**Kick-off: humanoid left hand with forearm**

University labs want a life-size robot hand for grasping and gesture experiments, one they can repair and alter themselves. We will build 50 a year to order: a powered left hand on its forearm.

**Movement**
- All five digits move independently. Every finger joint bends at least 80°, the thumb tip meets the index tip, and the palm gives a little round a ball or can.
- The hand rolls about the forearm through at least 90°.
- Unloaded, a finger closes fully within 0.5 s, and the hand makes a quarter turn in the same time.

**Load and duty**
- Payload is 0.32 kg in a wrapped grasp, with the arm in any attitude.
- Each digit gives 1.5 N at its tip when straight.
- It holds a pinch or the payload for an hour, and a full five-digit grip for five minutes.

**Size and mass**
- Wrist to middle fingertip: 190 to 240 mm. Mounting face to that fingertip: 600 mm at most.
- Forearm: at most 105 mm wide and deep. The lowest 50 mm may reach 100 mm from the arm's axis on one side.
- Mass: 1.4 kg at most.

**What it connects to**
- Robot elbow or bench plate: four M4 screws on a 50 mm square.
- The robot's elbow piston: an eye 7.5 mm wide on a 4 mm pin, 46 mm behind the arm's axis and 35 mm above the mounting face.
- Lab supply: 6 V, 36 W running, with short peaks to 20 A. Commands come from a PC by USB.

**Use**
- Dry indoor labs, 15 to 25 °C.
- One switch on the arm stops all drives. A blocked digit must shut itself off even if the computer hangs.
- Users replace worn drive parts with hand tools.

We have a small prototype workshop with 3D printers, a mill, a lathe, a laser cutter and an assembly bench. Outside suppliers offer moulding, casting, sheet metal, machining, circuit boards and catalogue parts.

The designer's answer:

**What the hand has to resist**

The payload weighs 0.32 × 9.81 = 3.1 N. The harder case is 1.5 N at a straight fingertip. I make the longest finger 41 + 34 + 29 = 104 mm, so its knuckle needs 1.5 × 104 = 156 N·mm. With the knuckle pin 108 mm from the wrist bolt, the hand is 212 mm long, inside the 190 to 240 mm band.

**Getting force into thin fingers**

1. **The motors go in the forearm and pull tendons.** A standard servo is 20 mm wide and 36.6 mm high, and the palm is only 18 mm thick. Small gearmotors in the links would fit, but they multiply motors and wiring and put weight at the far end of the arm.

2. **Five finger servos stand in two rows, three and two.** Five abreast need 4 × 20.6 + 20 = 102 mm, or 107 mm with 2.5 mm walls, against 105 allowed. Five in file need 5 × 53.6 = 268 mm, which leaves too little length for the wrist drive. Two rows take 108 mm. The rear servos' lines run at a lower level, under the front pulleys.

3. **Each digit has a closing and an opening tendon on one pulley.** A return spring alone would have to overcome all the line friction, and the grip would carry that force. Each newton in the opening line costs 6/104 = 0.06 N at the tip. Five light springs, about 3 N in the line, only take up slack.

4. **The tendons wind at a radius of 11.5 mm.** The little finger's full stroke then takes 174° of the servo's 180°. At 11 mm it would need 181°. A larger groove gives away pull.

5. **Moves end at 0.9 A.** The servo stalls at 1.37 N·m and 2.5 A, so it gives 1.37 × 0.9/2.5 = 0.49 N·m, or 43 N in the tendon. I estimate that 60%, 26 N, reaches the knuckle through liners and lips.

6. **The fingers' knuckles have a longer lever than the other hinges.** At 6 mm the closing moment is 26 × 6 − 3 × 6 = 138 N·mm, which is too little. I draw the knuckle's ring 1.2 mm toward the palm, for an arm of about 7.1 mm on the slanting line: 26 × 7.1 − 18 = 167 N·mm. After pin friction I expect about 1.55 N at the tip.

7. **The links' hinges are an 8 mm tongue in a fork on a 3 mm steel pin.** The pin is tight in the fork and free in a 3.2 mm bore. At stall and 90° of bend it carries 2 × 119 × sin 45° = 168 N, about 8 MPa in the tongue.

**A palm that gives, and a thumb that meets the index**

8. **Ring and little finger sit on palm segments hinged on one diagonal M8 bolt.** Their tendons pass the bolt at 5.8 mm and so work that hinge too, through up to 10°. The back plate stops backward folding.

9. **The thumb swings 90° on its own M8 bolt onto a post of the palm.** The post fixes its place opposite the index, and further pull curls the two outer hinges.

**Turning the wrist without pulling the fingers**

10. **The tendons pass through a hollow gear.** A servo on the roll axis has enough torque, but the lines would have to run round it. At 15 mm radius, 50° of roll moves them 12.7 mm sideways. Over a 50 mm span that adds 1.6 mm of line, about 15° at a finger hinge. In a 9 mm bore, lines 3.3 mm from the axis add about 0.1 mm if they twist over its 45 mm length.

11. **An 11-tooth pinion drives 20 teeth, module 1.25.** The servo's 180° become 99°; a 120° servo would give only 66°. The payload 50 mm off the axis needs 0.16 N·m, against 0.6 rated at the hand.

12. **The gear runs in two ball bearings 26.6 mm apart.** With the arm level, hand and payload put about 0.75 N·m on them, a couple of 0.75/0.0266 = 28 N. The upper one, a 6804, also takes the tendons' thrust, 5 × 119 = 595 N at stall.

13. **The hand is bolted to a fork on the gear's hub.** The fork's top lies 0.1 mm from the palm's heel, so the hand can rock about 2° at most on its bolt, whose play in the bores is included.

**Carrying the pull through the arm**

14. **Two 4 mm dowels take the servo bed's pull into the shell, and two screws hold it down.** At stall the mean pressure in their seats is 595/(2 × 4 × 8) = 9 MPa. The lines run 14 to 20 mm off the arm's axis there, so they bend the glued shell seams as well as pressing them together; a sleeve 12 mm long inside each seam backs the glue.

15. **The foot carries the four M4 inserts.** With the arm level and its weight taken at half its length, the moment is about 11.8 × 0.26 + 3.1 × 0.4 = 4.3 N·m, or 43 N on each loaded insert.

**Power, heat and a blocked finger**

16. **Supply, USB, fuse and switch are in the foot.** The supply passes a slow 10 A fuse and the switch to a board under the service cover. Each servo has a plug, a 3 A resettable fuse and a current shunt. Over 1.2 A for half a second opens the servo rail without the controller.

17. **Most leads run beside the servo bed; from the bed's guides to the palm the tendons run in PTFE liners, 2 × 1 mm.** Air enters through slots in the foot and leaves through the cover. After a move the current drops to 0.35 A at most.

**Making 50 sets**

There are 44 different plastic shapes, too many moulds for 50 sets. They are filament-printed in ABS, which can be glued and stands the warmth near the servos.

- Shells and covers: upright, in sections joined by glued laps or sleeves.
- Links, palm and segments: on their backs, with layers along the finger; pin and bolt bores are redrilled or reamed.
- Line guides: with the line holes upright.
- Gears: solid, in fine layers. The gear's journals and the pinion's spigot are skimmed on the lathe.
- Collar and bearing bridge: bearing seats finished on the mill.
- Board: etched FR4. Servos, bearings, pins, springs, screws and connectors are bought.

**Order of assembly**

1. Press in the dowels; glue the shell sections and wrist housing.
2. Fit servos, front guide and sprung tensioner to the bed. Screw it in, then add rear guide, pulleys and foot.
3. Build the wrist on the bench, thread the liners, lower it into the housing and screw the collar. Fit the board.
4. Pin the digits and fit the index's covers; bolt the thumb to the palm, the palm to the fork and the segments to the palm; add the other covers and the plates.
5. Feed each tendon from its fingertip, tension and clamp it. Plug in the leads and close the cover.

For service, the cover comes off with its screws. A tendon is renewed with the finger covers on. The wrist servo takes longer: the tendons are unclamped and the whole wrist lifts out.

**Check against the brief**

- Independent digits: met, one servo each.
- Finger joints 80°: met, 90° and 95°.
- Thumb to index: met in the drawn pose, with the index at about 64°, 56° and 34°. Friction shares out these angles, so the pinch is to be tested; if the tips miss, the index's tendon levers must change.
- Palm gives: met, up to 10°, of which a free closing is expected to use 3° to 5°.
- Roll 90°: met, 99°.
- Half-second moves: to be timed. Unloaded servo speed gives 174/460 = 0.38 s for a finger and 90/235 = 0.38 s for the wrist, which leaves 0.12 s for starting, stopping and line drag.
- Payload: to be tested. Shared by four fingers it is 0.8 N each.
- 1.5 N at the tips: to be tested for the fingers and for the thumb's curl, (26 − 3) × 6/88 = 1.57 N before pin friction; the margins are thin. A finger knuckle's friction, about 6 N·mm, would leave the thumb (138 − 6)/88 = 1.50 N, so its knuckle ring must stand out too; each millimetre takes 80/11.5 = 7° of the servo. Missed by the thumb in its sideways swing: (26 − 3) × 5.7/142 = 0.9 N. Before release its lever at the bolt must grow to at least 1.5 × 142/23 = 9.3 mm, plus an allowance for friction, and the thumb's tip hinge must stop at 80° instead of 100°. The lever thickens the thumb's root and takes (9.3 − 5.7) × 90/11.5 = 28° more of a servo that has only 180 − 153 = 27° to spare. Still to be worked out are the servo's travel for both levers, the room for that root, which is 8 mm in radius and turns in a hollow of 8.7 mm in the palm, and the shape of the tip hinge's stop. The model still has the 5.7 mm lever, the 6 mm one at the thumb's knuckle and the 100° stop.
- Holding times: to be tested in a room at 25 °C. I expect no limit for pinch or payload, and about ten minutes for the full grip.
- Hand length: met, 212 mm. Overall length: met, 313 + 209 = 522 mm.
- Forearm: met, 91 mm wide and 93 mm deep over the piston lugs. Foot: met, 83 mm over the switch.
- Mass: 1.2 kg by estimate, of 1.4 allowed; the first set is to be weighed.
- M4 square and piston eye: met in size, with 8 mm between the lugs for the 7.5 mm eye; strength to be tested, once the buyer has named the piston's force.
- Supply: met, 6 × 0.9 × 6 = 32 W plus logic, with 15 A peaks.
- USB, stop switch and self-shutoff: provided; the shutoff is to be tested.
- Hand-tool service: met for servos, tendons and pinion, and for the wrist gear by a spare unit. The gear is bonded into its bearings, so users can't change it alone. From the first delivery on, gear, collar and bridge are sold as one spare with the bearings fitted; 3 + 2 + 4 = 9 screws hold it to housing, fork and wrist guide.

These weak spots stay open:

- At wrist stall the gear roots reach an estimated 34 MPa, about what the print bears. The current limit brings that to 12. Before release the gears need a stronger plastic or wider teeth.
- One tendon sets only the sum of a digit's angles, and there are no joint encoders. I must ask the buyer whether gesture work needs them.
- A grip needs current, so the stop switch can drop the load. If the buyer can't allow that, the pulleys need a brake.
- Standing loose, the arm tips at about 11.8 × 0.042/0.51 = 1 N at the fingertips, so it is bolted down for work and laid down otherwise. The foot still needs a label that says so.

design.py (build123d, millimetres) builds the pieces and their assembly, and ends with product, the parts list, where each made piece names the folder of its shop programs. Its other words: bodies: what moves as one, the first standing still; joins: how the copies of a body hold; joints: a tree, each at 0 in the pose drawn; stops: copies that meet at the end of a range; couples: gears, screws, belts and cables; cables: drawn only; order: each copy with the way it comes from, and how far; show: about six seconds of the product at work; yearly: how many are made in a year; spec: the ratings, loads, sizes and flows of such a product; drives: what moves each axis; tools: tool points with their payload. Part 1 of 3:

FILE: design.py
"""Tendon-driven left hand and forearm: six servos, ten tendons, seventeen hinges and a wrist roll."""

import functools
import math

from build123d import *


# ---- Fits and screws
PLAY = 0.3  # between printed faces that move
LEAD_IN = 0.4
PILOT, CLEAR = 2.3, 3.3  # for 2.9 and 3 mm thread-forming screws
SMALL_PILOT, SMALL_CLEAR = 1.7, 2.4  # for 2.2 mm ones
SINK_D = 6.0  # head of the countersunk screws
BOLT_BORE, NUT_AF, NUT_H, LOCK_NUT_H, WASHER_T = 8.2, 13, 6.8, 9.2, 1.6  # M8: ISO 7040 nut, ISO 7089 washer
PRESS, BOND = 0.04, 0.1  # of a bearing in its milled seat, and the epoxy's room between its bore and a skimmed journal
SLIP = 0.05  # of the pinion's spigot in its bearing
TENDON_D, CHANNEL_D, CHANNEL_BEND = 0.8, 1.8, 12
LINER_D, LINER_BORE, LINER_SEAT, EYE_D = 2, 2.4, 4, 1.5  # PTFE tube 2 x 1, which stops so far behind an eye that only the tendon passes
BENT_LIP, GUIDE_LIP, SMALL_LIP = (4, 50), (5, 30), (1.5, 50)  # radius and angle of the lips that a bare tendon runs over

# ---- Forearm: height, half width, half depth
ARM = [(22, 44.5, 41), (55, 45.5, 42), (88, 44.5, 41.5), (121, 41.5, 39.5), (154, 39, 36.5), (187, 38, 34.5), (220, 37, 33), (253, 35.8, 31.5), (286, 31.3, 27.8)]
ARM_FULL, WALL = 2.5, 2.5
TUBE_WALL, COVER_WALL, COVER_RIM = 1.8, 1.6, 8  # inside their rims: the wall of housing and shell, and that of the cover
FOOT_H, COVER_Z, SEAM_Z, HOUSING_Z, RIM_Z = 25, 25.4, 136, 205, 281
SPLIT_Y, LIP, LAP = 2, 3, 4  # the cover's seam, and the glued lap between its sections
LAP_IN, LAP_OUT = 1.35, 1.15  # depth of a lap's two faces under the skin
BAND_L, BAND_T, BAND_GAP = 12, 2.4, 0.2  # sleeve inside each seam of the shell
RIB_X, RIB_W, SPINE_W = 17, 2, 9
SIDE_SCREW_Y, SIDE_SCREW_Z, SIDE_SCREW_X, TAB_X, TAB_FACE = 11, 62, 44.4, 33.8, 40.4
END_SCREWS = {"elbow": (31.5, (60, 120)), "wrist": (199.5, (15, 165))}  # height and bearings of the screws at the cover's ends
END_TAB_W, END_TAB_DEPTH, TAB_GAP = 9, 8, 0.15
VENT_W, VENT_PITCH, VENT_COUNT, INLET_VENT_Y, INLET_VENT_Z, OUTLET_VENT_Z = 2, 4, 8, 4, (5, 18), (164, 188)
PISTON_LUG_X, PISTON_LUG_W, PISTON_PIN = 4, 5, (46, 35)
SCOOP_WAY, SCOOP = 250, [(2, 281), (20, 276), (32, 262)]  # the cuff is scooped behind the hand

# ---- Foot
FOOT = [(0, 1.8), (6, 0.9), (12, 0.3), (18, 0.1), (FOOT_H, 0)]  # height, and how far it stands in from the shell
FOOT_FLOOR, FOOT_WALL, NOSE_WALL = 1.6, 4.5, 2.2
FOOT_SCREWS = [(-RIB_X, -31.5), (RIB_X, -31.5), (-35, -4), (35, -4)]
FOOT_SCREW_Z = FOOT_H - 6
MOUNT_PITCH, INSERT_D, INSERT_L, MOUNT_BOSS = 50, 5, 6, (10, 7.5)  # four M4 inserts on a square in the sole, for a bench or a robot's elbow bracket
MOUNTS = [(i * MOUNT_PITCH / 2, j * MOUNT_PITCH / 2) for i in (-1, 1) for j in (-1, 1)]
SOLE_OPENINGS = [(20, 22, 6), (-18, 9, 8)]  # place, width and length of the elbow cap's two openings
NOSE = [(0, 13.5, 81), (8, 16.5, 84), (16, 17, 83.5), (24, 16.5, 80.5), (30, 14.5, 76), (35, 11, 68), (38, 5.5, 56)]  # height, half width, reach
NOSE_ROOT = 12
SWITCH_AT, SWITCH_TILT, SWITCH_HOLE, SWITCH_PANEL = (0, -77, 18), 20, 20.2, 2.4  # round snap-in rocker
PANEL_Y, PANEL_T, PANEL_W, SOCKET_Z = 42, 5, 77, 11
INLET_X, INLET_BODY, INLET_FLANGE, INLET_PITCH = 20.5, (18.6, 11.2), (34, 16), 25  # XT60E-M panel inlet
USB_X, USB_BODY, USB_FLANGE, USB_PITCH, USB_MOUTH = -25, (15, 8), (26, 11), 21, (8.34, 2.56)  # USB-C panel socket on a ready-made lead, whose mini-B plug (14 x 7) passes its window
FUSE_X, FUSE_HOLE = -4.3, 12.7  # snap-in holder for a 5 x 20 fuse
FLANGE_T = 2

# ---- Standard servo, about its shaft and from its base
SERVO_L, SERVO_W, SERVO_H, SERVO_TABS, TAB_Z, TAB_T = 40.3, 20, 36.6, 53.6, 26.6, 2.5
TAB_RIB_L, TAB_RIB_W, TAB_RIB_H, TAB_RIB_ROOM = 4.8, 2, 1, 0.6  # the rib on top of each tab, and the room that the wrist guide leaves round it
SHAFT_OFF, HOLES_ALONG, HOLES_ACROSS = 10.15, 48, 10
BOSS_Z, SPLINE_D, SPLINE_TEETH, SPLINE_Z = 39.6, 5.9, 25, 44.6
HORN_D, HORN_T, HORN_Z, HORN_HUB, HORN_HOLE_R, HORN_HOLE = 21, 2, 47.6, 9, 7.2, 2.6
LEAD_Z, LEAD_W, LEAD_OUT = 4, 3.6, 3
CORE_D, CORE_R, FAN_L = 1.1, 0.65, 20  # a lead's three cores, how far each lies from its middle, and the length over which they fan out to the plug
SERVO_NOSE = SERVO_L / 2 - SHAFT_OFF
SERVO_HOLES = [(-SHAFT_OFF + i * HOLES_ALONG / 2, j * HOLES_ACROSS / 2) for i in (-1, 1) for j in (-1, 1)]

# ---- Servo bay
SERVO_Y, BED_Y, BED_T = -23.5, -26.5, 2.6
REAR_X, REAR_Z, FRONT_X, FRONT_Z = 15, 49.8, 20.6, 104.3
BED_SCREWS_Z, KEEL_W, KEEL_Y = (30, 62), 9.4, -17
DOWELS_Z, DOWEL_D, DOWEL_L, DOWEL_SEAT, DOWEL_BORE = (42, 76), 4, 16, 3.97, 4.1  # tight in the shell, free in the bed
GROMMET_WAY, PLUG_WAY, AIR_WAY = 4.2, (10, 8.4), (12, 10)
BED_START, BED_END, BED_TOP = REAR_Z - SERVO_TABS / 2, FRONT_Z + SERVO_TABS / 2, SERVO_Y + TAB_Z
PULLEY_D, PULLEY_H, PULLEY_R, PULLEY_GAP, PULLEY_LEAD = 27.6, 7, 11.5, 8, 15  # at half stroke the gap is turned so far that the closing tendon has more wrap
GROOVE_Z = HORN_Z - 4.2
CLAMP_NUT_AF, CLAMP_NUT_H, CLAMP_NUT_Z, CLAMP_WASHER_T = 5, 2, HORN_Z - 6, 0.5  # M2.5
UPPER_Y, LOWER_Y = SERVO_Y + GROOVE_Z, 16  # the two levels at which tendons run
LOWER_HOLES_X, UPPER_HOLES_X, CENTRE_HOLE_X = (27.8, 31.2), (23.5, 27), 10
POST_Z, POST_W, POST_L, POST_Y = 73.3, 8.6, 7.6, 14.9
BAR_T, BAR_Y = 8, (12, 20)
GUIDE_T, GUIDE_SEAT, GUIDE_SCREW = 4.4, 3.6, (10.3, -11.4)
TENSIONER_GAP, TENSIONER_T, TENSIONER_SEAT, TENSIONER_SCREW, HOOK_D = 8, 5, 3, (12.4, 8), 3
HOOK_SOCKET = 3.6  # ISO 273 coarse: the sockets only keep the springs on their pegs, and the two screws place the tensioner
TENSIONER_Z = BED_END + GUIDE_T + TENSIONER_GAP
SPRING_D, SPRING_WIRE, SPRING_LEAN = 4.8, 0.5, 20
SPRING_FREE, SPRING_BODY, SPRING_DIP = 10, 18.5, 3.5  # the coil's length, loose and as fitted, and how far it then draws its tendon aside
SPRING_LOOP = (SPRING_D - SPRING_WIRE) / 2
SPRING_Z, SPRING_SPAN = TENSIONER_Z - TENSIONER_GAP / 2, SPRING_BODY + 2 * SPRING_LOOP

# ---- Distribution board, in its own plane
BOARD_W, BOARD_L, BOARD_R, BOARD_T, BOARD_Y, BOARD_Z = 58, 44, 2, 1.6, -17.5, 171.5  # it lies wholly between tensioner and wrist servo, under the cover
BOARD_HOLES, BOARD_RESTS = [(0, -18.5), (25.5, 12.6), (-25.5, 12.6)], [(0, -2), (24.5, -18.5), (-24.5, -18.5)]  # a driver reaches each screw between the liners
SUPPORT_Y, SUPPORT_T, SUPPORT_SCREWS_V, SUPPORT_POST = -23.5, 2.5, (-9, 12), 5.2
PIN_PITCH, HEADER_V = 2.54, -1.6
HEADERS_U = [(k - 2.5) * 3 * PIN_PITCH for k in range(6)]
MODULE_AT, MODULE_SIZE, MODULE_ROWS, MODULE_PINS, STRIP_H = (-7, 12.6), (43.2, 18), 15.24, 15, 8.5  # Arduino Nano, in two socket strips
POWER_AT, POWER_PITCH, POWER_HOLE = (17.5, -18), 5, 1.8  # XT30

# ---- Wrist
ROLL_X, ROLL_POSE, ROLL_RANGE = -4.5, 40, (-49, 50)
MODULE, PINION_TEETH, GEAR_TEETH, PINION_SHIFT, BACKLASH = 1.25, 11, 20, 0.25, 0.2
WRIST_SERVO_X, WRIST_SERVO_Z = ROLL_X + MODULE * (PINION_TEETH + GEAR_TEETH) / 2, 194.5
ROLL_BEARING, LOWER_BEARING, PINION_BEARING = (20, 32, 7), (15, 21, 4), (10, 15, 4)  # 6804, 6702 and 6700: bore, outside, width
PINION_Z = WRIST_SERVO_Z + 52  # where its teeth begin
LOWER_Z, BRIDGE_LIP, BRIDGE_WALL, BRIDGE_ARM, BRIDGE_GAP = PINION_Z + 0.5, 1.4, 3, 6, 9
BRIDGE_TOP = LOWER_Z + LOWER_BEARING[2]
TEETH_Z, HUB_D, HUB_SHOULDER, HUB_FLATS, END_PLAY = BRIDGE_TOP + 0.6, ROLL_BEARING[0], 21.4, 17, 0.4
HUB_BORE, HUB_LIP = 9, (10, 32)
COLLAR_Z, FLOOR_Z, COLLAR_TOP, COLLAR_SIZE, COLLAR_RIM, LEDGE_Y = 263, 267, 279, (29.6, 25.6), 4, 22
NIP, CAP_D, CAP_T, CAP_SCREW_R, CAP_SCREWS = 0.1, 46.4, 2.4, 19.3, (60, 180, 300)  # the outer ring stands so far proud of the collar, and the cap clamps it
BEARING_TOP = COLLAR_TOP + NIP
BEARING_Z = BEARING_TOP - ROLL_BEARING[2]
COLLAR_SCREWS, COLLAR_SCREW_Z = (35, 90, 145), 270
CARRIER_Z, CARRIER_T, CARRIER_SHIFT = WRIST_SERVO_Z + TAB_Z + TAB_T, 7.4, 3.2  # the wrist guide, which carries the servo under the collar
LEGS, LEG_D, LEG_SPIGOT, SLEEVE_BORE = [(x, y) for x in (-15.3, 14) for y in (-15.5, 15.5)], (8.8, 10), (6, 1.5), 6.2
LEG_SOCKET, LEG_SLOT, LEG_CLEAR, LEG_RIM = 6.2, 6.8, 6.6, 4.5  # in the wrist guide: a close socket, a slot's length, ISO 273 medium, and the frame's reach round them
COMB_X, COMB_PITCH, COMB_Y, COMB_TOP, COMB_LEAN = -2, 3.3, {-1: 13.8, 1: 17.2}, CARRIER_Z + 10.6, 38  # opening and closing tendons in a row each
NECK, NECK_R, NECK_Z, NECK_TOP, NECK_SCREW_Z, NECK_SCREW_X = (30, 28), 9, 282.2, 292.5, 287, 14.8
EAR_IN, EAR_OUT, EAR_PLAY = 8, 14, 0.15
STRUT, STRUT_AT = [(1, -1.8), (2.6, -0.2), (2.6, 1.8)], 6.6
BOLT_X, BOLT_Z, LEAN = -2.5, 313, 10

# ---- Palm, about the wrist bolt: x toward the palm side, y toward the little finger, z toward the fingers
PALM_T, HEEL_Z, PALM_EDGE_Y, PALM_BEVEL, PALM_CORNER = 18, 9, -33.5, 1.5, 2
LUG_R, LUG_ENDS = 8.5, (-24, 23.6)
CUP_AT, CUP_ANGLE, CUP_RANGE = (42, 13), 33, 10  # the diagonal hinge of ring and little finger
CUP_HEAD, CUP_LUG, CUP_KNUCKLE, CUP_NUT, CUP_HALF = 1.5, 9, 24, 72, 9.1
WINDOW, SHEAVE_D, OVER_BOLT = 12, 10.6, 5.8
THUMB_AXIS, THUMB_TURN, THUMB_ROOT = (20, -20), 85, (-2, 20)
THUMB_STOP = (14, 6, 12.5)  # reach, thickness and underside of the post on which the thumb's swing ends, opposite the index
THUMB_LUGS, THUMB_NUT_Z, THUMB_GUIDE_Y, THUMB_GROOVE = (-9, 30), 21.8, (-7, 5.5), 5
PLATE = [(-6, -21.5, 40.5), (72, -13.5, 56)]  # height, back, outer edge
PLATE_EDGE_Y, PLATE_R, PLATE_T = -37, 4.5, 2
PLATE_SKIRT = [(3, -20), (3, 4), (-1, 22), (0, 90)]  # the edge of its side, toward the thumb
PLATE_OUTLINE = [(-40, 0), (53, -5.6), (53, 61.6), (-40, 69)]
PLATE_GROOVES_Y, PLATE_GROOVE_Z = (-8, 15, 38), 47
PLATE_SCREWS, PLATE_SEAT_X = [(4, 41), (-20, 41), (-29, 13.5), (26, 13.5)], -12.5

# ---- Digits, about a link's root pin: z along it, x toward its pad
LINK_W, LINK_R, PAD_X, SHOULDER, LINK_BEVEL = 16, 6.5, 8, 8, 2
TONGUE_W, GROOVE_W, RING_R = 8, 2.4, 5.6
ARM_R = RING_R + TENDON_D / 2
WAY_X, WAY_LIP = {1: 2, -1: -4.2}, {1: BENT_LIP, -1: SMALL_LIP}  # closing and opening tendon
KNUCKLE_CAM, KNUCKLE_WAY_X = 1.2, {1: 3, -1: WAY_X[-1]}  # a knuckle has the longest lever to bear, so its ring stands out toward the palm: an arm of 7.1
MEAN_ARM, KNUCKLE_ARM, THUMB_ARM = 6.7, 7.7, 6.1  # of a closing tendon over a whole bend, in which it lifts off its ring: at a pin, a knuckle and the thumb's bolt
PIN_D, PIN_SEAT, PIN_BORE = 3, 2.97, 3.2  # tight in the reamed fork, free in the tongue
KNURL_D, KNURL_L, KNURL_TEETH = 3.06, 3.4, 12
COVER_HALF, THUMB_COVER_HALF, COVER_BACK, COVER_FULL, KNUCKLE_BACK = 9.6, 11.5, 10, 3.2, 13.5
SKIRT_X, THUMB_SKIRT_X, NAIL_X, TIP_DOME = -1.5, 7.5, -3, 11
SEAM_W, SEAM_DEPTH, SEAM_AT, CAP_SEAM_Z, PIN_WELL = 1.2, 0.5, 0.55, 9.5, 4.4  # seams across the backs of the digits
KNUCKLE_X = LINK_R - PALM_T / 2
LENGTHS = {"Inner": (41, 34, 29), "Outer": (39, 31, 28), "Thumb": (51, 37)}  # the two inner fingers are the long ones
KNUCKLE_PLATES, PEG_D, PEG_H, PEG_AT = {"index": 22, "middle": 26, "little": 27}, 3.6, 1.3, (4.2, 11.5)
FINGERS = {"index": ("Outer", -25.5, 106), "middle": ("Inner", -2.5, 108), "ring": ("Inner", 21, 105), "little": ("Outer", 44.5, 103)}
THUMB_PIN, THUMB_OPEN = (-54, 8), -79
BALL = [(-12, -28, 6, 7), (-1, -33, 18, 11.5), (10, -33.5, 23, 12.8), (21, -29.5, 25, 13.5), (32, -22.5, 25, 13.5), (43, -14.5, 24, 12.8), (54, -5, 23, 12), (65, 1, 22, 11)]  # ball of the thumb: reach, underside, top, half thickness
BALL_TOP, BALL_SCREW = [(12, THUMB_LUGS[0] - 0.5), (-5.2, THUMB_LUGS[0] - 0.5), (-5.2, 14), (-9, 17), (-21, 18.8), (-39, 18.8)], (-33, -4)
BALL_FLAT = (9.5, 14, -9.5)  # thickness, reach and foot of the flat at its root, which lies over the palm when the hand is open

# Each hinge's travel. A tendon sets only the sum of a digit's angles, and friction and the grasp share it out; every servo has the
# travel for the whole sum (174 of its 180 degrees at most). Here the shares are fixed, and the index's tip lags. The thumb's stroke is
# given up to the pinch, where its base lies on its stop; 43 degrees more of its servo curl only the two outer hinges
RANGES = {"finger": (90, 95, 95), "thumb": (90, 80, 100)}
STROKES = {"thumb": (90, 53, 54), "index": (90, 79, 47), "middle": RANGES["finger"], "ring": RANGES["finger"], "little": RANGES["finger"]}
CUP_STROKES = {"ring": 3, "little": 5}
CLOSED = {"thumb": 1, "index": 0.715, "middle": 0.4, "ring": 0.21, "little": 0.08}


# ---------------------------------------------------------------- features
def block(x, y, z, mode=Mode.ADD):
    with Locations((min(x), min(y), min(z))):
        Box(abs(x[1] - x[0]), abs(y[1] - y[0]), abs(z[1] - z[0]), align=Align.MIN, mode=mode)


def rod(start, way, d, length, mode=Mode.ADD):
    add(Solid.make_cylinder(d / 2, length, Plane(start, z_dir=way)), mode=mode)


def bore(start, way, d, depth, mouth=0.0, far=0.0):
    """A hole from start along way, with a 45 degree lead-in or countersink at its mouth and at its far end."""
    r = d / 2
    near = [(r + mouth, 0), (r, mouth)] if mouth else [(r, 0)]
    end = [(r, depth - far), (r + far, depth)] if far else [(r, depth)]
    section = Face(Wire.make_polygon([(u, 0, w) for u, w in [(0, 0), *near, *end, (0, depth)]]))
    add(Plane(start, z_dir=way).location * Solid.revolve(section, 360, Axis.Z), mode=Mode.SUBTRACT)


def fairlead(start, way, d, depth, mouth=None, far=None):
    """A hole for a tendon, belled out at either end by a lip of a radius and an angle."""
    def lip(z, inward, shape):
        radius, angle = shape
        return [Vector(d / 2 + radius - u, 0, z + inward * (polar(radius, angle)[1] - w)) for u, w in (polar(radius, a) for a in (angle, angle / 2, 0))]
    near = lip(0, 1, mouth) if mouth else [Vector(d / 2, 0, 0)]
    end = lip(depth, -1, far)[::-1] if far else [Vector(d / 2, 0, depth)]
    edges = [*Wire.make_polygon([end[-1], (0, 0, depth), (0, 0, 0), near[0]], close=False).edges(), Edge.make_line(near[-1], end[0])]
    section = Face(Wire(edges + [Edge.make_three_point_arc(*arc) for arc in (near, end) if len(arc) == 3]))
    add(Plane(start, z_dir=way).location * Solid.revolve(section, 360, Axis.Z), mode=Mode.SUBTRACT)


def countersink(seat, way, depth, above=8):
    """Clearance for a countersunk screw whose head lies at seat, and the well above it."""
    bore(seat, way, CLEAR, depth, (SINK_D - CLEAR) / 2 + 0.02)
    rod(seat, -Vector(way), SINK_D + 0.04, above, Mode.SUBTRACT)


def slab(axis, outline, span):
    """The outline, on the other two axes in their order, drawn along one axis."""
    at = {"x": lambda u, v, w: (w, u, v), "y": lambda u, v, w: (u, w, v), "z": lambda u, v, w: (u, v, w)}[axis]
    return Solid.extrude(Face(Wire.make_polygon([at(u, v, span[0]) for u, v in outline])), at(0, 0, span[1] - span[0]))


def box(x, y, z):
    return slab("z", [(x[0], y[0]), (x[1], y[0]), (x[1], y[1]), (x[0], y[1])], z)


def oval(z, x, y, full, seam=0):
    """A closed section between the x and y given; full is 2 for an ellipse, more for a squarer one. It is two curves that meet at the angle seam."""
    def at(degrees):
        c, s = polar(1, degrees)
        r = (abs(c) ** full + abs(s) ** full) ** (-1 / full)
        return Vector((x[0] + x[1] + (x[1] - x[0]) * r * c) / 2, (y[0] + y[1] + (y[1] - y[0]) * r * s) / 2, z)
    halves = [[start + 15 * k for k in range(13)] for start in (seam, seam + 180)]
    return Wire([Edge.make_spline([at(a) for a in half], [(at(a + 0.15) - at(a - 0.15)) * 50 for a in (half[0], half[-1])], parameters=list(range(13)), scale=False) for half in halves])


def course(points, radius):
    """Ends of the straights of a line with rounded corners, each with its direction."""
    points = [Vector(p) for p in points]
    out = [(points[0], (points[1] - points[0]).normalized())]
    for a, b, c in zip(points, points[1:], points[2:]):
        u, v = (b - a).normalized(), (c - b).normalized()
        cut = min(max(radius * math.tan(math.radians(u.get_angle(v)) / 2), 0.5), (b - out[-1][0]).length - 0.1, (c - b).length * (0.95 if c is points[-1] else 0.5))
        out += [(b - u * cut, u), (b + v * cut, v)]
    return out + [(points[-1], (points[-1] - points[-2]).normalized())]


def channel(points, blind=False, gabled=True, d=LINER_BORE):
    """A liner's or a tendon's way through a piece, with a lead-in; it runs out 2 mm past its start, and past its end unless that is blind. Printed lying, it has a gable toward +x."""
    marks = course(points, CHANNEL_BEND)
    mouth, way = marks[0]
    marks[0], marks[-1] = (mouth - way * 2, way), (marks[-1][0] + marks[-1][1] * (0 if blind else 2), marks[-1][1])
    edges = [Edge.make_tangent_arc(a, u, b) if k % 2 else Edge.make_line(a, b) for k, ((a, u), (b, _)) in enumerate(zip(marks, marks[1:]))]
    r = d / 2
    eaves = [Vector(polar(r, a)) for a in (45, 180, 315)]
    section = Wire([Edge.make_three_point_arc(*eaves), Edge.make_line(eaves[2], (r * math.sqrt(2), 0)), Edge.make_line((r * math.sqrt(2), 0), eaves[0])]) if gabled else Wire.make_circle(r)
    add(Solid.sweep(Plane(marks[0][0], x_dir=(1, 0, 0), z_dir=way).location * Face(section), Wire(edges)), mode=Mode.SUBTRACT)
    add(Solid.make_cone(r + LEAD_IN, r - LEAD_IN, 2 * LEAD_IN, Plane(mouth - way * 0.1, z_dir=way)), mode=Mode.SUBTRACT)


def point(frame, x=0.0, y=0.0, z=0.0):
    return (frame * Pos(x, y, z)).position


def heading(frame, x=0.0, y=0.0, z=1.0):
    return (point(frame, x, y, z) - frame.position).normalized()


def facing(at, way):
    return Plane(at, z_dir=way).location


def polar(r, degrees):
    return r * math.cos(math.radians(degrees)), r * math.sin(math.radians(degrees))


def hexagon(across_flats):
    return [polar(across_flats / math.sqrt(3), 60 * k) for k in range(6)]


# ---------------------------------------------------------------- forearm
def arm_size(z):
    k = min(int((z - ARM[0][0]) // (ARM[1][0] - ARM[0][0])), len(ARM) - 2)
    t = (z - ARM[k][0]) / (ARM[k + 1][0] - ARM[k][0])
    return [u + (v - u) * t for u, v in zip(ARM[k][1:], ARM[k + 1][1:])]


def arm_oval(z, size, depth=0.0, seam=45):
    return oval(z, (depth - size[0], size[0] - depth), (depth - size[1], size[1] - depth), ARM_FULL, seam)


@functools.cache
def skin(depth=0.0):
    """The forearm's outer body, or the body that lies so deep under it."""
    rows = [(ARM[0][0] - 33, ARM[0][1] - 2, ARM[0][2] - 2), *ARM]
    return Solid.make_loft([arm_oval(z, size, depth, 0) for z, *size in rows])


def level(z0, z1):
    return box((-70, 70), (-70, 70), (z0, z1))


def spigot_waste(z):
    """What is taken off a section's top to leave the inner half of a glued lap."""
    return level(z, z + 2 * LAP) - Solid.extrude(Face(arm_oval(z - 1, arm_size(z + LAP / 2), LAP_IN)), (0, 0, LAP + 0.8))


def socket(z):
    """The room in a section's foot for that lap; it runs out at 45 degrees."""
    size = arm_size(z + LAP / 2)
    return Solid.make_loft([arm_oval(z - 1, size, LAP_OUT), arm_oval(z + LAP, size, LAP_OUT), arm_oval(z + LAP + 3, size, LAP_OUT + 3)], ruled=True)


def depth_loft(rows):
    return Solid.make_loft([arm_oval(z, arm_size(z), depth) for z, depth in rows], ruled=True)


def band(z):
    """The sleeve that stands up inside a shell section's top; the next section is glued over it and butts on the full wall."""
    outer, inner = WALL + BAND_GAP, WALL + BAND_GAP + BAND_T
    sleeve = depth_loft([(z - 5.8, WALL - 0.6), (z, WALL - 0.6)]) + depth_loft([(z, outer), (z + BAND_L - 1, outer), (z + BAND_L, outer + 0.6)])
    add((sleeve - depth_loft([(z - 6, WALL - 1), (z - 2, inner), (z + BAND_L + 1, inner)])) & box((-70, 70), (-70, SPLIT_Y + LIP), (z - 7, z + BAND_L + 1)))


def field(z0, z1, y):
    """Where a wall is thinner than its rim; the step at the top runs out on a slope."""
    return depth_loft([(z0, -3), (z1 - 6, -1), (z1, 3)]) & box((-70, 70), y, (z0, z1))


def shell_wall(z0, z1):
    """The back of the forearm, with the lip that the cover closes over."""
    add(skin() & box((-70, 70), (-70, SPLIT_Y + LIP), (z0, z1)))
    add(box((-70, 70), (SPLIT_Y, 20), (z0 - 1, z1 + 1)) - skin(LAP_IN), mode=Mode.SUBTRACT)
    add(skin(WALL), mode=Mode.SUBTRACT)
    add(skin(TUBE_WALL) & field(z0 + BAND_L, z1 - COVER_RIM + 1, (-70, SPLIT_Y - COVER_RIM + 1)), mode=Mode.SUBTRACT)


def cover_wall(z0, z1, pad=None):
    add(skin() & box((-70, 70), (SPLIT_Y, 70), (z0, z1)))
    add(skin(LAP_OUT) & box((-70, 70), (0, SPLIT_Y + LIP + PLAY), (z0 - 1, z1 + 1)), mode=Mode.SUBTRACT)
    add(skin(WALL), mode=Mode.SUBTRACT)
    thin = field(z0 + COVER_RIM, z1 - COVER_RIM, (SPLIT_Y + COVER_RIM, 70))
    add(skin(COVER_WALL) & (thin - pad if pad else thin), mode=Mode.SUBTRACT)


def oval_radius(size, degrees):
    c, s = polar(1, degrees)
    return (abs(c / size[0]) ** ARM_FULL + abs(s / size[1]) ** ARM_FULL) ** (-1 / ARM_FULL)


def end_screws(end):
    """A frame on the skin for each screw at that end of the cover: x up the arm, z outward."""
    z, bearings = END_SCREWS[end]
    spots = [polar(oval_radius(arm_size(z), a), a) for a in bearings]
    normal = lambda spot: [math.copysign(abs(u / half) ** (ARM_FULL - 1) / half, u) for u, half in zip(spot, arm_size(z))]
    return [Plane((*spot, z), x_dir=(0, 0, 1), z_dir=(*normal(spot), 0)).location for spot in spots]


def end_seat(frame):
    return point(frame, z=-0.3)


def vents(first):
    return [(first + k * VENT_PITCH - VENT_W / 2, first + k * VENT_PITCH + VENT_W / 2) for k in range(VENT_COUNT)]


def make_elbow_shell():
    with BuildPart() as shell:
        shell_wall(FOOT_H, SEAM_Z)
        band(SEAM_Z)
        for x, w, end in ((-RIB_X, RIB_W, BED_END - 1), (0, SPINE_W, DOWELS_Z[1] + 7), (RIB_X, RIB_W, BED_END - 1)):  # ribs under the servo bed
            add(box((x - w / 2, x + w / 2), (-50, BED_Y), (FOOT_H, end)) & skin(LAP_OUT))
        for x, y in FOOT_SCREWS:
            boss = box((x - 4.5, x + 4.5), (-50, BED_Y), (FOOT_H, FOOT_H + 14)) if y < BED_Y else box(sorted((x * 0.88, x * 1.5)), (y - 4.5, y + 4.5), (FOOT_H, FOOT_H + 14))
            add(boss & skin(LAP_OUT))
            bore((x, y, FOOT_H), (0, 0, 1), PILOT, 12, LEAD_IN)
        for side in (-1, 1):  # tabs for the cover's screws
            z = SIDE_SCREW_Z
            tab = slab("x", [(-8, z - 28), (SIDE_SCREW_Y + 4.5, z - 4.5), (SIDE_SCREW_Y + 4.5, z + 5), (-8, z + 5)], (-50, 50)) & slab("y", [(side * TAB_X, z - 13), (side * 50, z - 29), (side * 50, z + 30), (side * TAB_X, z + 30)], (-20, 20))
            add(tab & box((-60, 60), (-20, SPLIT_Y + 1), (0, 200)) & skin(LAP_IN + 0.3))
            add(tab & skin(WALL + TAB_GAP) & box((-TAB_FACE, TAB_FACE), (-20, 20), (0, 200)))
            bore((side * 44, SIDE_SCREW_Y, z), (-side, 0, 0), PILOT, 12)
        for z in BED_SCREWS_Z:
            bore((0, BED_Y, z), (0, -1, 0), PILOT, 11.6, LEAD_IN)
        for z in DOWELS_Z:
            bore((0, BED_Y, z), (0, -1, 0), DOWEL_SEAT, DOWEL_L / 2 + 1.5, 0.3)
    return shell.part


def make_wrist_shell():
    with BuildPart() as shell:
        shell_wall(SEAM_Z, HOUSING_Z)
        band(HOUSING_Z)
        rib = [(-36, BOARD_Z - 25), (SUPPORT_Y, BOARD_Z - 12.5), (SUPPORT_Y, BOARD_Z + 16.5), (-36, BOARD_Z + 16.5)]
        for x, w in ((-RIB_X, RIB_W), (0, SPINE_W - 2), (RIB_X, RIB_W)):  # ribs under the board support
            add(slab("x", rib, (x - w / 2, x + w / 2)) & skin(LAP_OUT))
        for v in SUPPORT_SCREWS_V:
            bore((0, SUPPORT_Y, BOARD_Z + v), (0, -1, 0), PILOT, 8.4, LEAD_IN)
        for frame, side in zip(end_screws("wrist"), (-1, 1)):  # tabs for the screws at the cover's wrist end
            half, deep = END_TAB_W / 2, -END_TAB_DEPTH
            plan = slab("x", [(side * half, 0), (side * half, deep), (-side * 3.5, deep), (-side * 7, -4.4), (-side * 13, -4.4), (-side * 13, 0)], (-20, half))
            slopes = slab("z", [(-3.5, side * half), (half, side * half), (half, -side * 13), (-18, -side * 13)], (-20, 0)) & slab("y", [(-4, deep), (half, deep), (half, 0), (-20, 0), (-20, -1), (-11, -1)], (-20, 20))
            tab = frame * (plan & slopes)
            add([tab & box((-60, 60), (-20, SPLIT_Y + LIP), (0, 300)) & skin(LAP_IN + 0.3), tab & skin(WALL + TAB_GAP)])
            bore(frame.position, -heading(frame), PILOT, END_TAB_DEPTH + 1)
    return shell.part


def make_elbow_cover():
    with BuildPart() as cover:
        cover_wall(COVER_Z, SEAM_Z + LAP, box((-12, 12), (0, 80), (0, 88)) + box((-30, 30), (0, 80), (0, 38)))  # the wall stays full behind lugs and screws
        add(spigot_waste(SEAM_Z), mode=Mode.SUBTRACT)
        block((-70, 70), (0, SPLIT_Y + LIP + PLAY), (SEAM_Z, SEAM_Z + LAP), Mode.SUBTRACT)  # the lap stops short of the shell's lip
        lug = [(39.7, COVER_Z), (48, COVER_Z), (51, FOOT_H + 4), (51, FOOT_H + 16), (40.5, 84), (39.7, 84)]
        for side in (-1, 1):  # lugs for the whole robot's elbow piston
            add(slab("x", lug, (side * PISTON_LUG_X, side * (PISTON_LUG_X + PISTON_LUG_W))))
            boss = Solid.make_cone(4.2, 7.4, 3.2, Plane((side * TAB_FACE, SIDE_SCREW_Y, SIDE_SCREW_Z), z_dir=(side, 0, 0)))
            add(boss & skin(LAP_OUT + 0.3) & box((-50, 50), (SPLIT_Y + LIP + PLAY, 30), (0, 200)))
            countersink((side * SIDE_SCREW_X, SIDE_SCREW_Y, SIDE_SCREW_Z), (-side, 0, 0), 5)
        bore((-12, *PISTON_PIN), (1, 0, 0), 4.2, 24)
        for frame in end_screws("elbow"):  # they take the lugs' load into the foot
            countersink(end_seat(frame), -heading(frame), 4)
    return cover.part


def make_wrist_cover():
    with BuildPart() as cover:
        cover_wall(SEAM_Z, HOUSING_Z - PLAY, box((-50, 50), (0, 16), (HOUSING_Z - 12, HOUSING_Z)))
        add(socket(SEAM_Z), mode=Mode.SUBTRACT)
        for frame in end_screws("wrist"):
            countersink(end_seat(frame), -heading(frame), 4)
        for x in vents(-(VENT_COUNT - 1) * VENT_PITCH / 2):  # the air that has passed the servos leaves here
            block(x, (20, 50), OUTLET_VENT_Z, Mode.SUBTRACT)
    return cover.part


def collar_screws():
    """Seat and outward direction of each screw that holds the collar."""
    return [(Vector(*polar(oval_radius(arm_size(COLLAR_SCREW_Z), a) - 0.4, a), COLLAR_SCREW_Z), Vector(*polar(1, a))) for a in COLLAR_SCREWS]


def make_wrist_housing():
    with BuildPart() as housing:
        add(skin() & level(HOUSING_Z, RIM_Z))
        room = [arm_oval(z, arm_size(z), wall) for z, wall in ((HOUSING_Z - 1, WALL), (HOUSING_Z + BAND_L, WALL), (220, TUBE_WALL), (238, TUBE_WALL), (COLLAR_Z - 4, TUBE_WALL))]
        add(Solid.make_loft(room + [arm_oval(z, COLLAR_SIZE) for z in (COLLAR_Z, RIM_Z + 1)], ruled=True), mode=Mode.SUBTRACT)
        for side in (-1, 1):  # ledges under the collar, and ribs below them that steady the wrist guide
            for half, foot in ((12, COLLAR_Z - 1), (RIB_W / 2, CARRIER_Z + 3.5)):
                add(slab("x", [(side * LEDGE_Y, COLLAR_Z), (side * LEDGE_Y, foot), (side * 32, foot - 10), (side * 32, COLLAR_Z)], (-half, half)) & skin(LAP_OUT))
        with BuildSketch(Plane((0, 0, 0), x_dir=polar(1, SCOOP_WAY), z_dir=polar(1, SCOOP_WAY - 90))):
            with BuildLine():
                ThreePointArc(*SCOOP)
                Polyline(SCOOP[2], (50, SCOOP[2][1]), (50, RIM_Z + 5), (SCOOP[0][0], RIM_Z + 5), SCOOP[0])
            make_face()
        extrude(amount=50, both=True, mode=Mode.SUBTRACT)
        for seat, out in collar_screws():
            countersink(seat, -out, 7)
    return housing.part


SWITCH = facing(SWITCH_AT, (0, -math.cos(math.radians(SWITCH_TILT)), math.sin(math.radians(SWITCH_TILT))))
INLET, USB, FUSE = (Pos(x, PANEL_Y, SOCKET_Z) * Rot(-90, 0, 0) for x in (INLET_X, USB_X, FUSE_X))


def make_foot():
    size = arm_size(FOOT_H)
    with BuildPart() as foot:
        add(Solid.make_loft([arm_oval(z, size, depth) for z, depth in FOOT]))
        nose = Solid.make_loft([oval(z, (-half, half), (-reach, -NOSE_ROOT), 3.2, 90) for z, half, reach in NOSE])
        add(nose - Solid.extrude(Face(arm_oval(FOOT_H, size, -0.8)), (0, 0, 30)))
        add(SWITCH * Solid.make_cylinder(22, 12), mode=Mode.SUBTRACT)
        with BuildSketch():  # socket panel
            with Locations((0, PANEL_Y - 14)):
                RectangleRounded(PANEL_W, 28, 2)
        extrude(amount=FOOT_H - 2)
        for side in (-1, 1):  # tongues that locate the shell
            add(Solid.extrude(Face(arm_oval(FOOT_H - 1, size, WALL + 0.25)), (0, 0, 4)) & box((side * 24, side * 45), (-50, -16), (0, 40)))
        room = Solid.make_loft([arm_oval(z, size, depth) for z, depth in ((FOOT_FLOOR, FOOT_WALL), (8, 2.8), (FOOT_H - 4, 2.2), (FOOT_H - 1.5, FOOT_WALL), (FOOT_H + 5, FOOT_WALL))], ruled=True)
        add(room - box((-PANEL_W / 2, PANEL_W / 2), (PANEL_Y - PANEL_T, 60), (0, FOOT_H - 2)), mode=Mode.SUBTRACT)
        block((2 - PANEL_W / 2, PANEL_W / 2 - 2), (12, PANEL_Y - PANEL_T), (FOOT_FLOOR, FOOT_H - 4.5), Mode.SUBTRACT)
        bore(FUSE.position, (0, -1, 0), FUSE_HOLE, PANEL_T, 0.3)
        rod(point(FUSE, z=-SWITCH_PANEL), (0, -1, 0), FUSE_HOLE + 3, PANEL_T, Mode.SUBTRACT)
        panel, squeeze = SWITCH * Pos(0, 0, -SWITCH_PANEL) * Solid.make_cylinder(40, 30), 1 - (FOOT_FLOOR + NOSE_WALL) / NOSE[-1][0]
        hollow = Solid.make_loft([oval(FOOT_FLOOR + z * squeeze, (NOSE_WALL - half, half - NOSE_WALL), (NOSE_WALL - reach, -NOSE_ROOT), 3.2, 90) for z, half, reach in NOSE])
        add((hollow & box((-20, 20), (-90, -size[1] - 2.5), (0, 40))) - panel, mode=Mode.SUBTRACT)
        half = [(6, FOOT_FLOOR), (11.6, 8), (11.6, FOOT_H - 10.6), (4, FOOT_H - 3)]  # a gabled tunnel for the switch's leads
        add(slab("y", half + [(-u, v) for u, v in half[::-1]], (-50, -30)), mode=Mode.SUBTRACT)
        bore(SWITCH.position, -heading(SWITCH), SWITCH_HOLE, 16, 0.3)
        for x, y in FOOT_SCREWS:
            rod((x, y, 1), (0, 0, 1), 9.5, FOOT_H - 1)
            countersink((x, y, FOOT_SCREW_Z), (0, 0, 1), FOOT_H, FOOT_SCREW_Z)
        for x, y in MOUNTS:  # each boss has a rib to the wall
            rod((x, y, 1), (0, 0, 1), MOUNT_BOSS[0], MOUNT_BOSS[1] - 1)
            block((x - 2, x + 2), (y, PANEL_Y - 1 if y > 0 else -33), (1, 5))
            bore((x, y, 0), (0, 0, 1), INSERT_D, MOUNT_BOSS[1], 0.3)
        for y, w, l in SOLE_OPENINGS:
            block((-w / 2, w / 2), (y - l / 2, y + l / 2), (-1, FOOT_FLOOR + 1), Mode.SUBTRACT)
        for side in (-1, 1):  # air comes in at both flanks
            for y in vents(INLET_VENT_Y):
                block((side * (PANEL_W / 2 - 3), side * 50), y, INLET_VENT_Z, Mode.SUBTRACT)
        for frame in end_screws("elbow"):  # tabs for the screws at the cover's elbow end
            half, rise = END_TAB_W / 2, frame.position.Z - FOOT_H
            tab = frame * slab("y", [(half, 0), (half, -END_TAB_DEPTH), (-rise - 1, -END_TAB_DEPTH), (-rise - 8, -1), (-rise - 8, 0)], (-half - 1, half + 1))
            add([tab & skin(WALL + TAB_GAP), tab & skin(LAP_OUT) & level(0, FOOT_H - 1)])
            bore(point(frame, z=-WALL), -heading(frame), PILOT, END_TAB_DEPTH)
        for x, (w, h), pitch, pilot in ((INLET_X, INLET_BODY, INLET_PITCH, PILOT), (USB_X, USB_BODY, USB_PITCH, SMALL_PILOT)):
            block((x - w / 2 - 0.2, x + w / 2 + 0.2), (PANEL_Y - PANEL_T - 1, PANEL_Y + 1), (SOCKET_Z - h / 2 - 0.2, SOCKET_Z + h / 2 + 0.2), Mode.SUBTRACT)
            for side in (-1, 1):
                bore((x + side * pitch / 2, PANEL_Y, SOCKET_Z), (0, -1, 0), pilot, PANEL_T, 0.3)
    return foot.part


# ---------------------------------------------------------------- servo bay
def servo_frame(x, row, toward):
    """A finger servo on the bed, its shaft end toward the wrist (1) or the elbow (-1)."""
    return Plane((x, SERVO_Y, row + toward * SHAFT_OFF), x_dir=(0, 0, toward), z_dir=(0, 1, 0)).location


BAY = {"little": (-REAR_X, REAR_Z, -1), "ring": (-FRONT_X, FRONT_Z, -1), "middle": (0, FRONT_Z, 1), "index": (FRONT_X, FRONT_Z, -1), "thumb": (REAR_X, REAR_Z, -1)}
SERVOS = {digit: servo_frame(*place) for digit, place in BAY.items()}
WRIST_SERVO = Pos(WRIST_SERVO_X, 0, WRIST_SERVO_Z)
TENDONS = [(digit, side) for digit in BAY for side in (-1, 1)]  # side 1 closes the digit and -1 opens it


def guide_hole(digit, side):
    x, row, _ = BAY[digit]
    if x == 0:
        return -side * CENTRE_HOLE_X, UPPER_Y
    return (math.copysign(LOWER_HOLES_X[side > 0], x), LOWER_Y) if row == REAR_Z else (math.copysign(UPPER_HOLES_X[side > 0], x), UPPER_Y)


def spring_frame(digit):
    """The middle of a spring's lower loop, with z toward the opening tendon that runs through the upper one."""
    x, y = guide_hole(digit, -1)
    way = Vector(*polar(1, 90 - math.copysign(SPRING_LEAN, x)))
    reach = SPRING_SPAN + SPRING_LOOP - (SPRING_WIRE + TENDON_D) / 2 + SPRING_DIP
    return Plane(Vector(x, y, SPRING_Z) - way * reach, x_dir=UP, z_dir=way).location


UP, DOWN, BEHIND = (0, 0, 1), (0, 0, -1), (0, 1, 0)
SPRINGS = {digit: spring_frame(digit) for digit in BAY}
HOOKS = [tuple(point(frame, z=(SPRING_WIRE + HOOK_D) / 2 - SPRING_LOOP))[:2] for frame in SPRINGS.values()]
GUIDE_SIDE = [(19, -15.5), (28, 4), (33.6, 13), (33.6, 17.5), (29.3, 22.8)]
GUIDE_OUTLINE = GUIDE_SIDE + [(-x, y) for x, y in GUIDE_SIDE[::-1]]
GUIDE_WINDOW = [(-6.5, 1), (6.5, 1), (6.5, 16), (-6.5, 16)]


def make_servo_bed():
    half, rear, reach = FRONT_X + SERVO_W / 2, REAR_X + SERVO_W / 2, SERVO_L / 2 + 0.25
    floor = BED_Y + BED_T
    with BuildPart() as bed:
        add(slab("y", [(-rear, BED_START), (rear, BED_START), (rear, REAR_Z + reach), (half, FRONT_Z - SERVO_TABS / 2), (half, BED_END), (-half, BED_END), (-half, FRONT_Z - SERVO_TABS / 2), (-rear, REAR_Z + reach)], (BED_Y, BED_TOP)))
        for row in (REAR_Z, FRONT_Z):
            block((-40, 40), (floor, BED_TOP + 1), (row - reach, row + reach), Mode.SUBTRACT)
        block((-6, 6), (KEEL_Y, BED_TOP + 1), (BED_START - 1, REAR_Z), Mode.SUBTRACT)
        block((-KEEL_W / 2, KEEL_W / 2), (floor, KEEL_Y), (REAR_Z - reach, REAR_Z + reach))  # takes the tendons' pull to the dowels
        block((-POST_W / 2, POST_W / 2), (BED_TOP, POST_Y), (POST_Z - POST_L / 2 + 0.6, POST_Z + POST_L / 2))
        bore((0, POST_Y, POST_Z), (0, -1, 0), PILOT, 10, LEAD_IN)
        for side in (-1, 1):
            add(slab("z", [(side * (half - 3), BED_Y), (side * (half + 1), BED_Y), (side * (half + 1), BED_Y + 4)], (0, 200)), mode=Mode.SUBTRACT)
            block((side * 9, side * 21), (BED_Y - 1, floor + 1), (REAR_Z - 14, REAR_Z + 14), Mode.SUBTRACT)
            face, high = FRONT_Z - reach, floor + 7
            add(slab("x", [(floor, face + 1), (floor, face - 9), (high, face - 9), (high + 10, face + 1)], (side * (FRONT_X - 12), side * 40)), mode=Mode.SUBTRACT)  # open notches, into which the leads are laid from the side
            bore((side * GUIDE_SCREW[0], GUIDE_SCREW[1], BED_END), (0, 0, -1), PILOT, 8, LEAD_IN)
            x, w = side * FRONT_X, AIR_WAY[0] / 2  # gabled windows let the air rise from the front servos
            add(slab("z", [(x - w, floor), (x + w, floor), (x + w, floor + AIR_WAY[1]), (x, floor + AIR_WAY[1] + w), (x - w, floor + AIR_WAY[1])], (FRONT_Z + reach - 1, BED_END + 1)), mode=Mode.SUBTRACT)
        for x in (-FRONT_X, 0, FRONT_X):
            block((x - 6, x + 6), (BED_Y - 1, floor + 1), (FRONT_Z - 14, FRONT_Z + 14), Mode.SUBTRACT)
        for digit, (x, row, toward) in BAY.items():
            block((x - GROMMET_WAY / 2, x + GROMMET_WAY / 2), (floor, BED_TOP + 1), (row + toward * (reach - 1), row + toward * (reach + (4 if abs(x) == FRONT_X else 8))), Mode.SUBTRACT)
            for u, v in SERVO_HOLES:
                bore(point(SERVOS[digit], u, v, TAB_Z), (0, -1, 0), PILOT, 12, LEAD_IN)
        w, h = PLUG_WAY[0] / 2, floor + PLUG_WAY[1]
        add(slab("z", [(-w, floor), (w, floor), (w, h), (0, h + w), (-w, h)], (FRONT_Z + reach - 1, BED_END + 1)), mode=Mode.SUBTRACT)  # the middle servo's plug passes under the front guide
        for z in DOWELS_Z:
            bore((0, BED_Y, z), (0, 1, 0), DOWEL_BORE, KEEL_Y - BED_Y, LEAD_IN)
        for z in BED_SCREWS_Z:
            countersink((0, KEEL_Y - 0.1, z), (0, -1, 0), KEEL_Y - BED_Y, 1)
    return bed.part


def make_rear_guide():
    with BuildPart() as bar:
        add(slab("z", [(-34.5, BAR_Y[0]), (34.5, BAR_Y[0]), (34.5, BAR_Y[1] - 1.5), (33, BAR_Y[1]), (-33, BAR_Y[1]), (-34.5, BAR_Y[1] - 1.5)], (POST_Z - BAR_T / 2, POST_Z + BAR_T / 2)))
        block((-POST_W / 2 - 0.15, POST_W / 2 + 0.15), (0, POST_Y), (0, 200), Mode.SUBTRACT)
        bore((0, BAR_Y[1], POST_Z), (0, -1, 0), CLEAR, 8)
        for x, lip in zip(LOWER_HOLES_X, (BENT_LIP, GUIDE_LIP)):  # an opening tendon arrives 45 degrees off its hole's axis, a closing one 12; both leave straight
            for side in (-1, 1):
                fairlead((side * x, LOWER_Y, POST_Z - BAR_T / 2), UP, CHANNEL_D, BAR_T, lip, SMALL_LIP)
    return bar.part


def make_front_guide():
    top = BED_END + GUIDE_T
    with BuildPart() as guide:
        add(slab("z", GUIDE_OUTLINE, (BED_END, top)) - slab("z", GUIDE_WINDOW, (BED_END, top)))
        for side in (-1, 1):
            rod((side * TENSIONER_SCREW[0], TENSIONER_SCREW[1], top), UP, 6.6, TENSIONER_GAP)  # bosses for the tensioner
            bore((side * TENSIONER_SCREW[0], TENSIONER_SCREW[1], TENSIONER_Z), DOWN, PILOT, 9.5, LEAD_IN)
            bore((side * GUIDE_SCREW[0], GUIDE_SCREW[1], BED_END), UP, CLEAR, GUIDE_T)
            bore((side * GUIDE_SCREW[0], GUIDE_SCREW[1], BED_END + GUIDE_SEAT), UP, 6, GUIDE_T - GUIDE_SEAT)
        for at in HOOKS:
            bore((*at, top), DOWN, HOOK_SOCKET, 1.8, 0.3)
        for digit, side in TENDONS:
            fairlead((*guide_hole(digit, side), BED_END), UP, CHANNEL_D, GUIDE_T, GUIDE_LIP, SMALL_LIP)
    return guide.part

def make_tensioner():
    """A second guide, close behind the first. In the gap a spring draws each opening tendon into a V, which takes up 13 mm of line
    before the coils close; the springs' pegs reach into the front guide, so that none can come off. The liners start in its other face."""
    top = TENSIONER_Z + TENSIONER_T
    with BuildPart() as plate:
        add(slab("z", GUIDE_OUTLINE, (TENSIONER_Z, top)) - slab("z", [(x, max(y, 4)) for x, y in GUIDE_WINDOW], (TENSIONER_Z, top)))
        block((-9.5, -3.5), (-20, 0), (TENSIONER_Z, top), Mode.SUBTRACT)  # open notch for the middle servo's lead
        for at in HOOKS:
            rod((*at, TENSIONER_Z), DOWN, HOOK_D, TENSIONER_GAP + 1.5)
        chamfer(plate.edges().group_by(Axis.Z)[0], 0.3)
        for side in (-1, 1):
            bore((side * TENSIONER_SCREW[0], TENSIONER_SCREW[1], top), DOWN, CLEAR, TENSIONER_T)
            bore((side * TENSIONER_SCREW[0], TENSIONER_SCREW[1], top), DOWN, 6, TENSIONER_T - TENSIONER_SEAT)  # the board lifts out past the sunk heads
        for tendon in TENDONS:
            fairlead((*guide_hole(*tendon), TENSIONER_Z), UP, EYE_D, TENSIONER_T, SMALL_LIP)
            bore((*guide_hole(*tendon), top), DOWN, LINER_BORE, LINER_SEAT - 1, 0.25)
    return plate.part


def make_pulley():
    """An open ring round the horn, in the servo's coordinates; its gap lies toward +x. Two screws fix it to the horn, and two more, in captive nuts, clamp the tendons."""
    r, foot, root = PULLEY_D / 2, HORN_Z - PULLEY_H, PULLEY_R - TENDON_D / 2
    with BuildPart() as pulley:
        with BuildSketch(Plane.XZ):
            Polygon((HORN_HUB / 2 + 0.2, foot), (r, foot), (r, GROOVE_Z - 1.4), (root, GROOVE_Z - 0.5), (root, GROOVE_Z + 0.5), (r, GROOVE_Z + 0.5 + r - root), (r, HORN_Z), (HORN_D / 2 + 0.4, HORN_Z),
                    (HORN_D / 2 + 0.1, HORN_Z - 0.3), (HORN_D / 2 + 0.1, HORN_Z - HORN_T), (HORN_HUB / 2 + 0.2, HORN_Z - HORN_T), align=None)
        revolve(axis=Axis.Z)
        block((HORN_D / 2 - 0.8, 20), (-PULLEY_GAP / 2, PULLEY_GAP / 2), (GROOVE_Z - 0.5, HORN_Z + 1), Mode.SUBTRACT)
        pocket = hexagon(CLAMP_NUT_AF + 0.2)
        for side in (-1, 1):
            bore((side * HORN_HOLE_R, 0, foot), UP, SMALL_PILOT, PULLEY_H)
            bore((0, side * HORN_HOLE_R, foot), UP, HORN_HOLE, PULLEY_H)
            add(Pos(0, side * HORN_HOLE_R) * Rot(0, 0, 90 - 90 * side) * slab("z", [*pocket[:4], (pocket[4][0], -4), (pocket[5][0], -4)], (foot, CLAMP_NUT_Z + CLAMP_NUT_H)), mode=Mode.SUBTRACT)
    return pulley.part


BOARD = Plane((0, BOARD_Y, BOARD_Z), x_dir=(-1, 0, 0), z_dir=(0, 1, 0)).location


def make_board_support():
    """In the board's coordinates."""
    foot = SUPPORT_Y - BOARD_Y
    (u0, v0), (u1, v1), edge = BOARD_RESTS[1], BOARD_HOLES[1], SUPPORT_POST / 2 + 0.1
    side_line = [(u0 + edge, v0 - edge), (u1 + edge, v1 - edge), (u1 + edge, v1 + edge), (RIB_X, v1 + 4)]
    with BuildPart() as support:
        with BuildSketch(Plane.XY.offset(foot)):
            Polygon(*side_line, *[(-x, y) for x, y in side_line[::-1]], align=None)
            with Locations((-9.8, (v0 + v1) / 2), (9.8, (v0 + v1) / 2)):
                RectangleRounded(10.6, 26, 2, mode=Mode.SUBTRACT)
        extrude(amount=SUPPORT_T)
        for at in BOARD_RESTS:  # they bear the push on the plugs
            rod((*at, foot + SUPPORT_T), (0, 0, 1), 4, -foot - SUPPORT_T)
        for at in BOARD_HOLES:
            rod((*at, foot + SUPPORT_T), (0, 0, 1), SUPPORT_POST, -foot - SUPPORT_T)
            bore((*at, 0), (0, 0, -1), SMALL_PILOT, -foot, 0.3)
        for v in SUPPORT_SCREWS_V:
            countersink((0, v, foot + SUPPORT_T), (0, 0, -1), SUPPORT_T, 1)
    return support.part


def make_board():
    with BuildPart() as board:
        with BuildSketch():
            RectangleRounded(BOARD_W, BOARD_L, BOARD_R)
            with Locations(*BOARD_HOLES):
                Circle(SMALL_CLEAR / 2, mode=Mode.SUBTRACT)
            with Locations(*[(POWER_AT[0] + pole * POWER_PITCH / 2, POWER_AT[1]) for pole in (-1, 1)]):
                Circle(POWER_HOLE / 2, mode=Mode.SUBTRACT)
        extrude(amount=BOARD_T)
    return board.part


# ---------------------------------------------------------------- wrist
ROLL = Pos(ROLL_X, 0, 0) * Rot(0, 0, ROLL_POSE)
ON_FORK = Pos(BOLT_X, 0, BOLT_Z) * Rot(0, -LEAN, 0)
HAND = ROLL * ON_FORK


def teeth(count, shift, first):
    """A 20 degree involute spur outline with fully rounded roots, and a tooth centred at the angle first."""
    pressure = math.radians(20)
    pitch = MODULE * count / 2
    base, tip, root = pitch * math.cos(pressure), pitch + MODULE * (0.95 + shift), pitch - MODULE * (1.25 - shift)
    involute = lambda r: math.tan(math.acos(base / r)) - math.acos(base / r)
    half = lambda r: math.degrees((MODULE * (math.pi / 2 + 2 * shift * math.tan(pressure)) - BACKLASH / 2) / (2 * pitch) + involute(pitch) - involute(r))
    flank, half_gap = [base, (base + tip) / 2, tip], 180 / count - half(base)
    blend = root * math.tan(math.radians(45 + half_gap / 2))  # where a flank runs into the root's round
    with BuildSketch(mode=Mode.PRIVATE) as outline:
        with BuildLine():
            for k in range(count):
                a = first + 360 * k / count
                for side in (-1, 1):
                    Line(polar(blend, a + side * half(base)), polar(base, a + side * half(base)))
                    ThreePointArc(*[polar(r, a + side * half(r)) for r in flank])
                ThreePointArc(polar(tip, a - half(tip)), polar(tip, a), polar(tip, a + half(tip)))
                ThreePointArc(polar(blend, a + half(base)), polar(root, a + 180 / count), polar(blend, a + 360 / count - half(base)))
        make_face()
    return outline.sketch


def make_pinion():  # in the wrist servo's coordinates
    flange, top, end = (z - WRIST_SERVO_Z for z in (PINION_Z, FLOOR_Z - END_PLAY, FLOOR_Z + PINION_BEARING[2]))
    with BuildPart() as pinion:
        rod((0, 0, HORN_Z), UP, HORN_D, flange - HORN_Z)
        extrude(Pos(0, 0, flange) * teeth(PINION_TEETH, PINION_SHIFT, 180), amount=top - flange, dir=UP)
        rod((0, 0, top), UP, PINION_BEARING[0] - SLIP, end - top)  # its outer end slides, greased, into a bearing of the collar, so that it comes out with its servo
        chamfer(pinion.faces().sort_by(Axis.Z)[-1].edges(), LEAD_IN)
        bore((0, 0, end), DOWN, 6.2, end - HORN_Z, 0.3)
        for side in (-1, 1):
            bore((0, side * HORN_HOLE_R, HORN_Z), UP, SMALL_PILOT, 5.1)
    return pinion.part


def make_wrist_gear():
    """It runs in a bearing at either side of its teeth, 26.6 apart; both inner rings are bonded onto its journals."""
    top = FLOOR_Z - END_PLAY
    with BuildPart() as gear:
        extrude(Pos(0, 0, TEETH_Z) * teeth(GEAR_TEETH, -PINION_SHIFT, 180 / GEAR_TEETH - ROLL_POSE), amount=top - TEETH_Z, dir=UP)
        with BuildSketch(Plane.XZ):  # lower journal, shoulder, upper journal and the hub that carries the fork
            journal, seat, hub = (LOWER_BEARING[0] - BOND) / 2, (HUB_D - BOND) / 2, HUB_D / 2 - 0.2
            Polygon((0, LOWER_Z), (journal - 0.3, LOWER_Z), (journal, LOWER_Z + 0.3), (journal, top), (HUB_SHOULDER / 2, top), (HUB_SHOULDER / 2, BEARING_Z), (seat, BEARING_Z), (seat, BEARING_TOP - 0.6),
                    (hub, BEARING_TOP), (hub, NECK_TOP - 0.6), (hub - 0.6, NECK_TOP), (0, NECK_TOP), align=None)
        revolve(axis=Axis.Z)
        for side in (-1, 1):  # flats that turn the fork
            block((-20, 20), (side * HUB_FLATS / 2, side * 20), (BEARING_TOP - 0.3, NECK_TOP + 1), Mode.SUBTRACT)
        fairlead((0, 0, LOWER_Z), UP, HUB_BORE, NECK_TOP - LOWER_Z, HUB_LIP, (8, 38))
        bore((-20, 0, NECK_SCREW_Z), (1, 0, 0), PILOT, 40)
    return gear.part


CAP_HOLES = [Vector(ROLL_X, 0) + Vector(polar(CAP_SCREW_R, a)) for a in CAP_SCREWS]
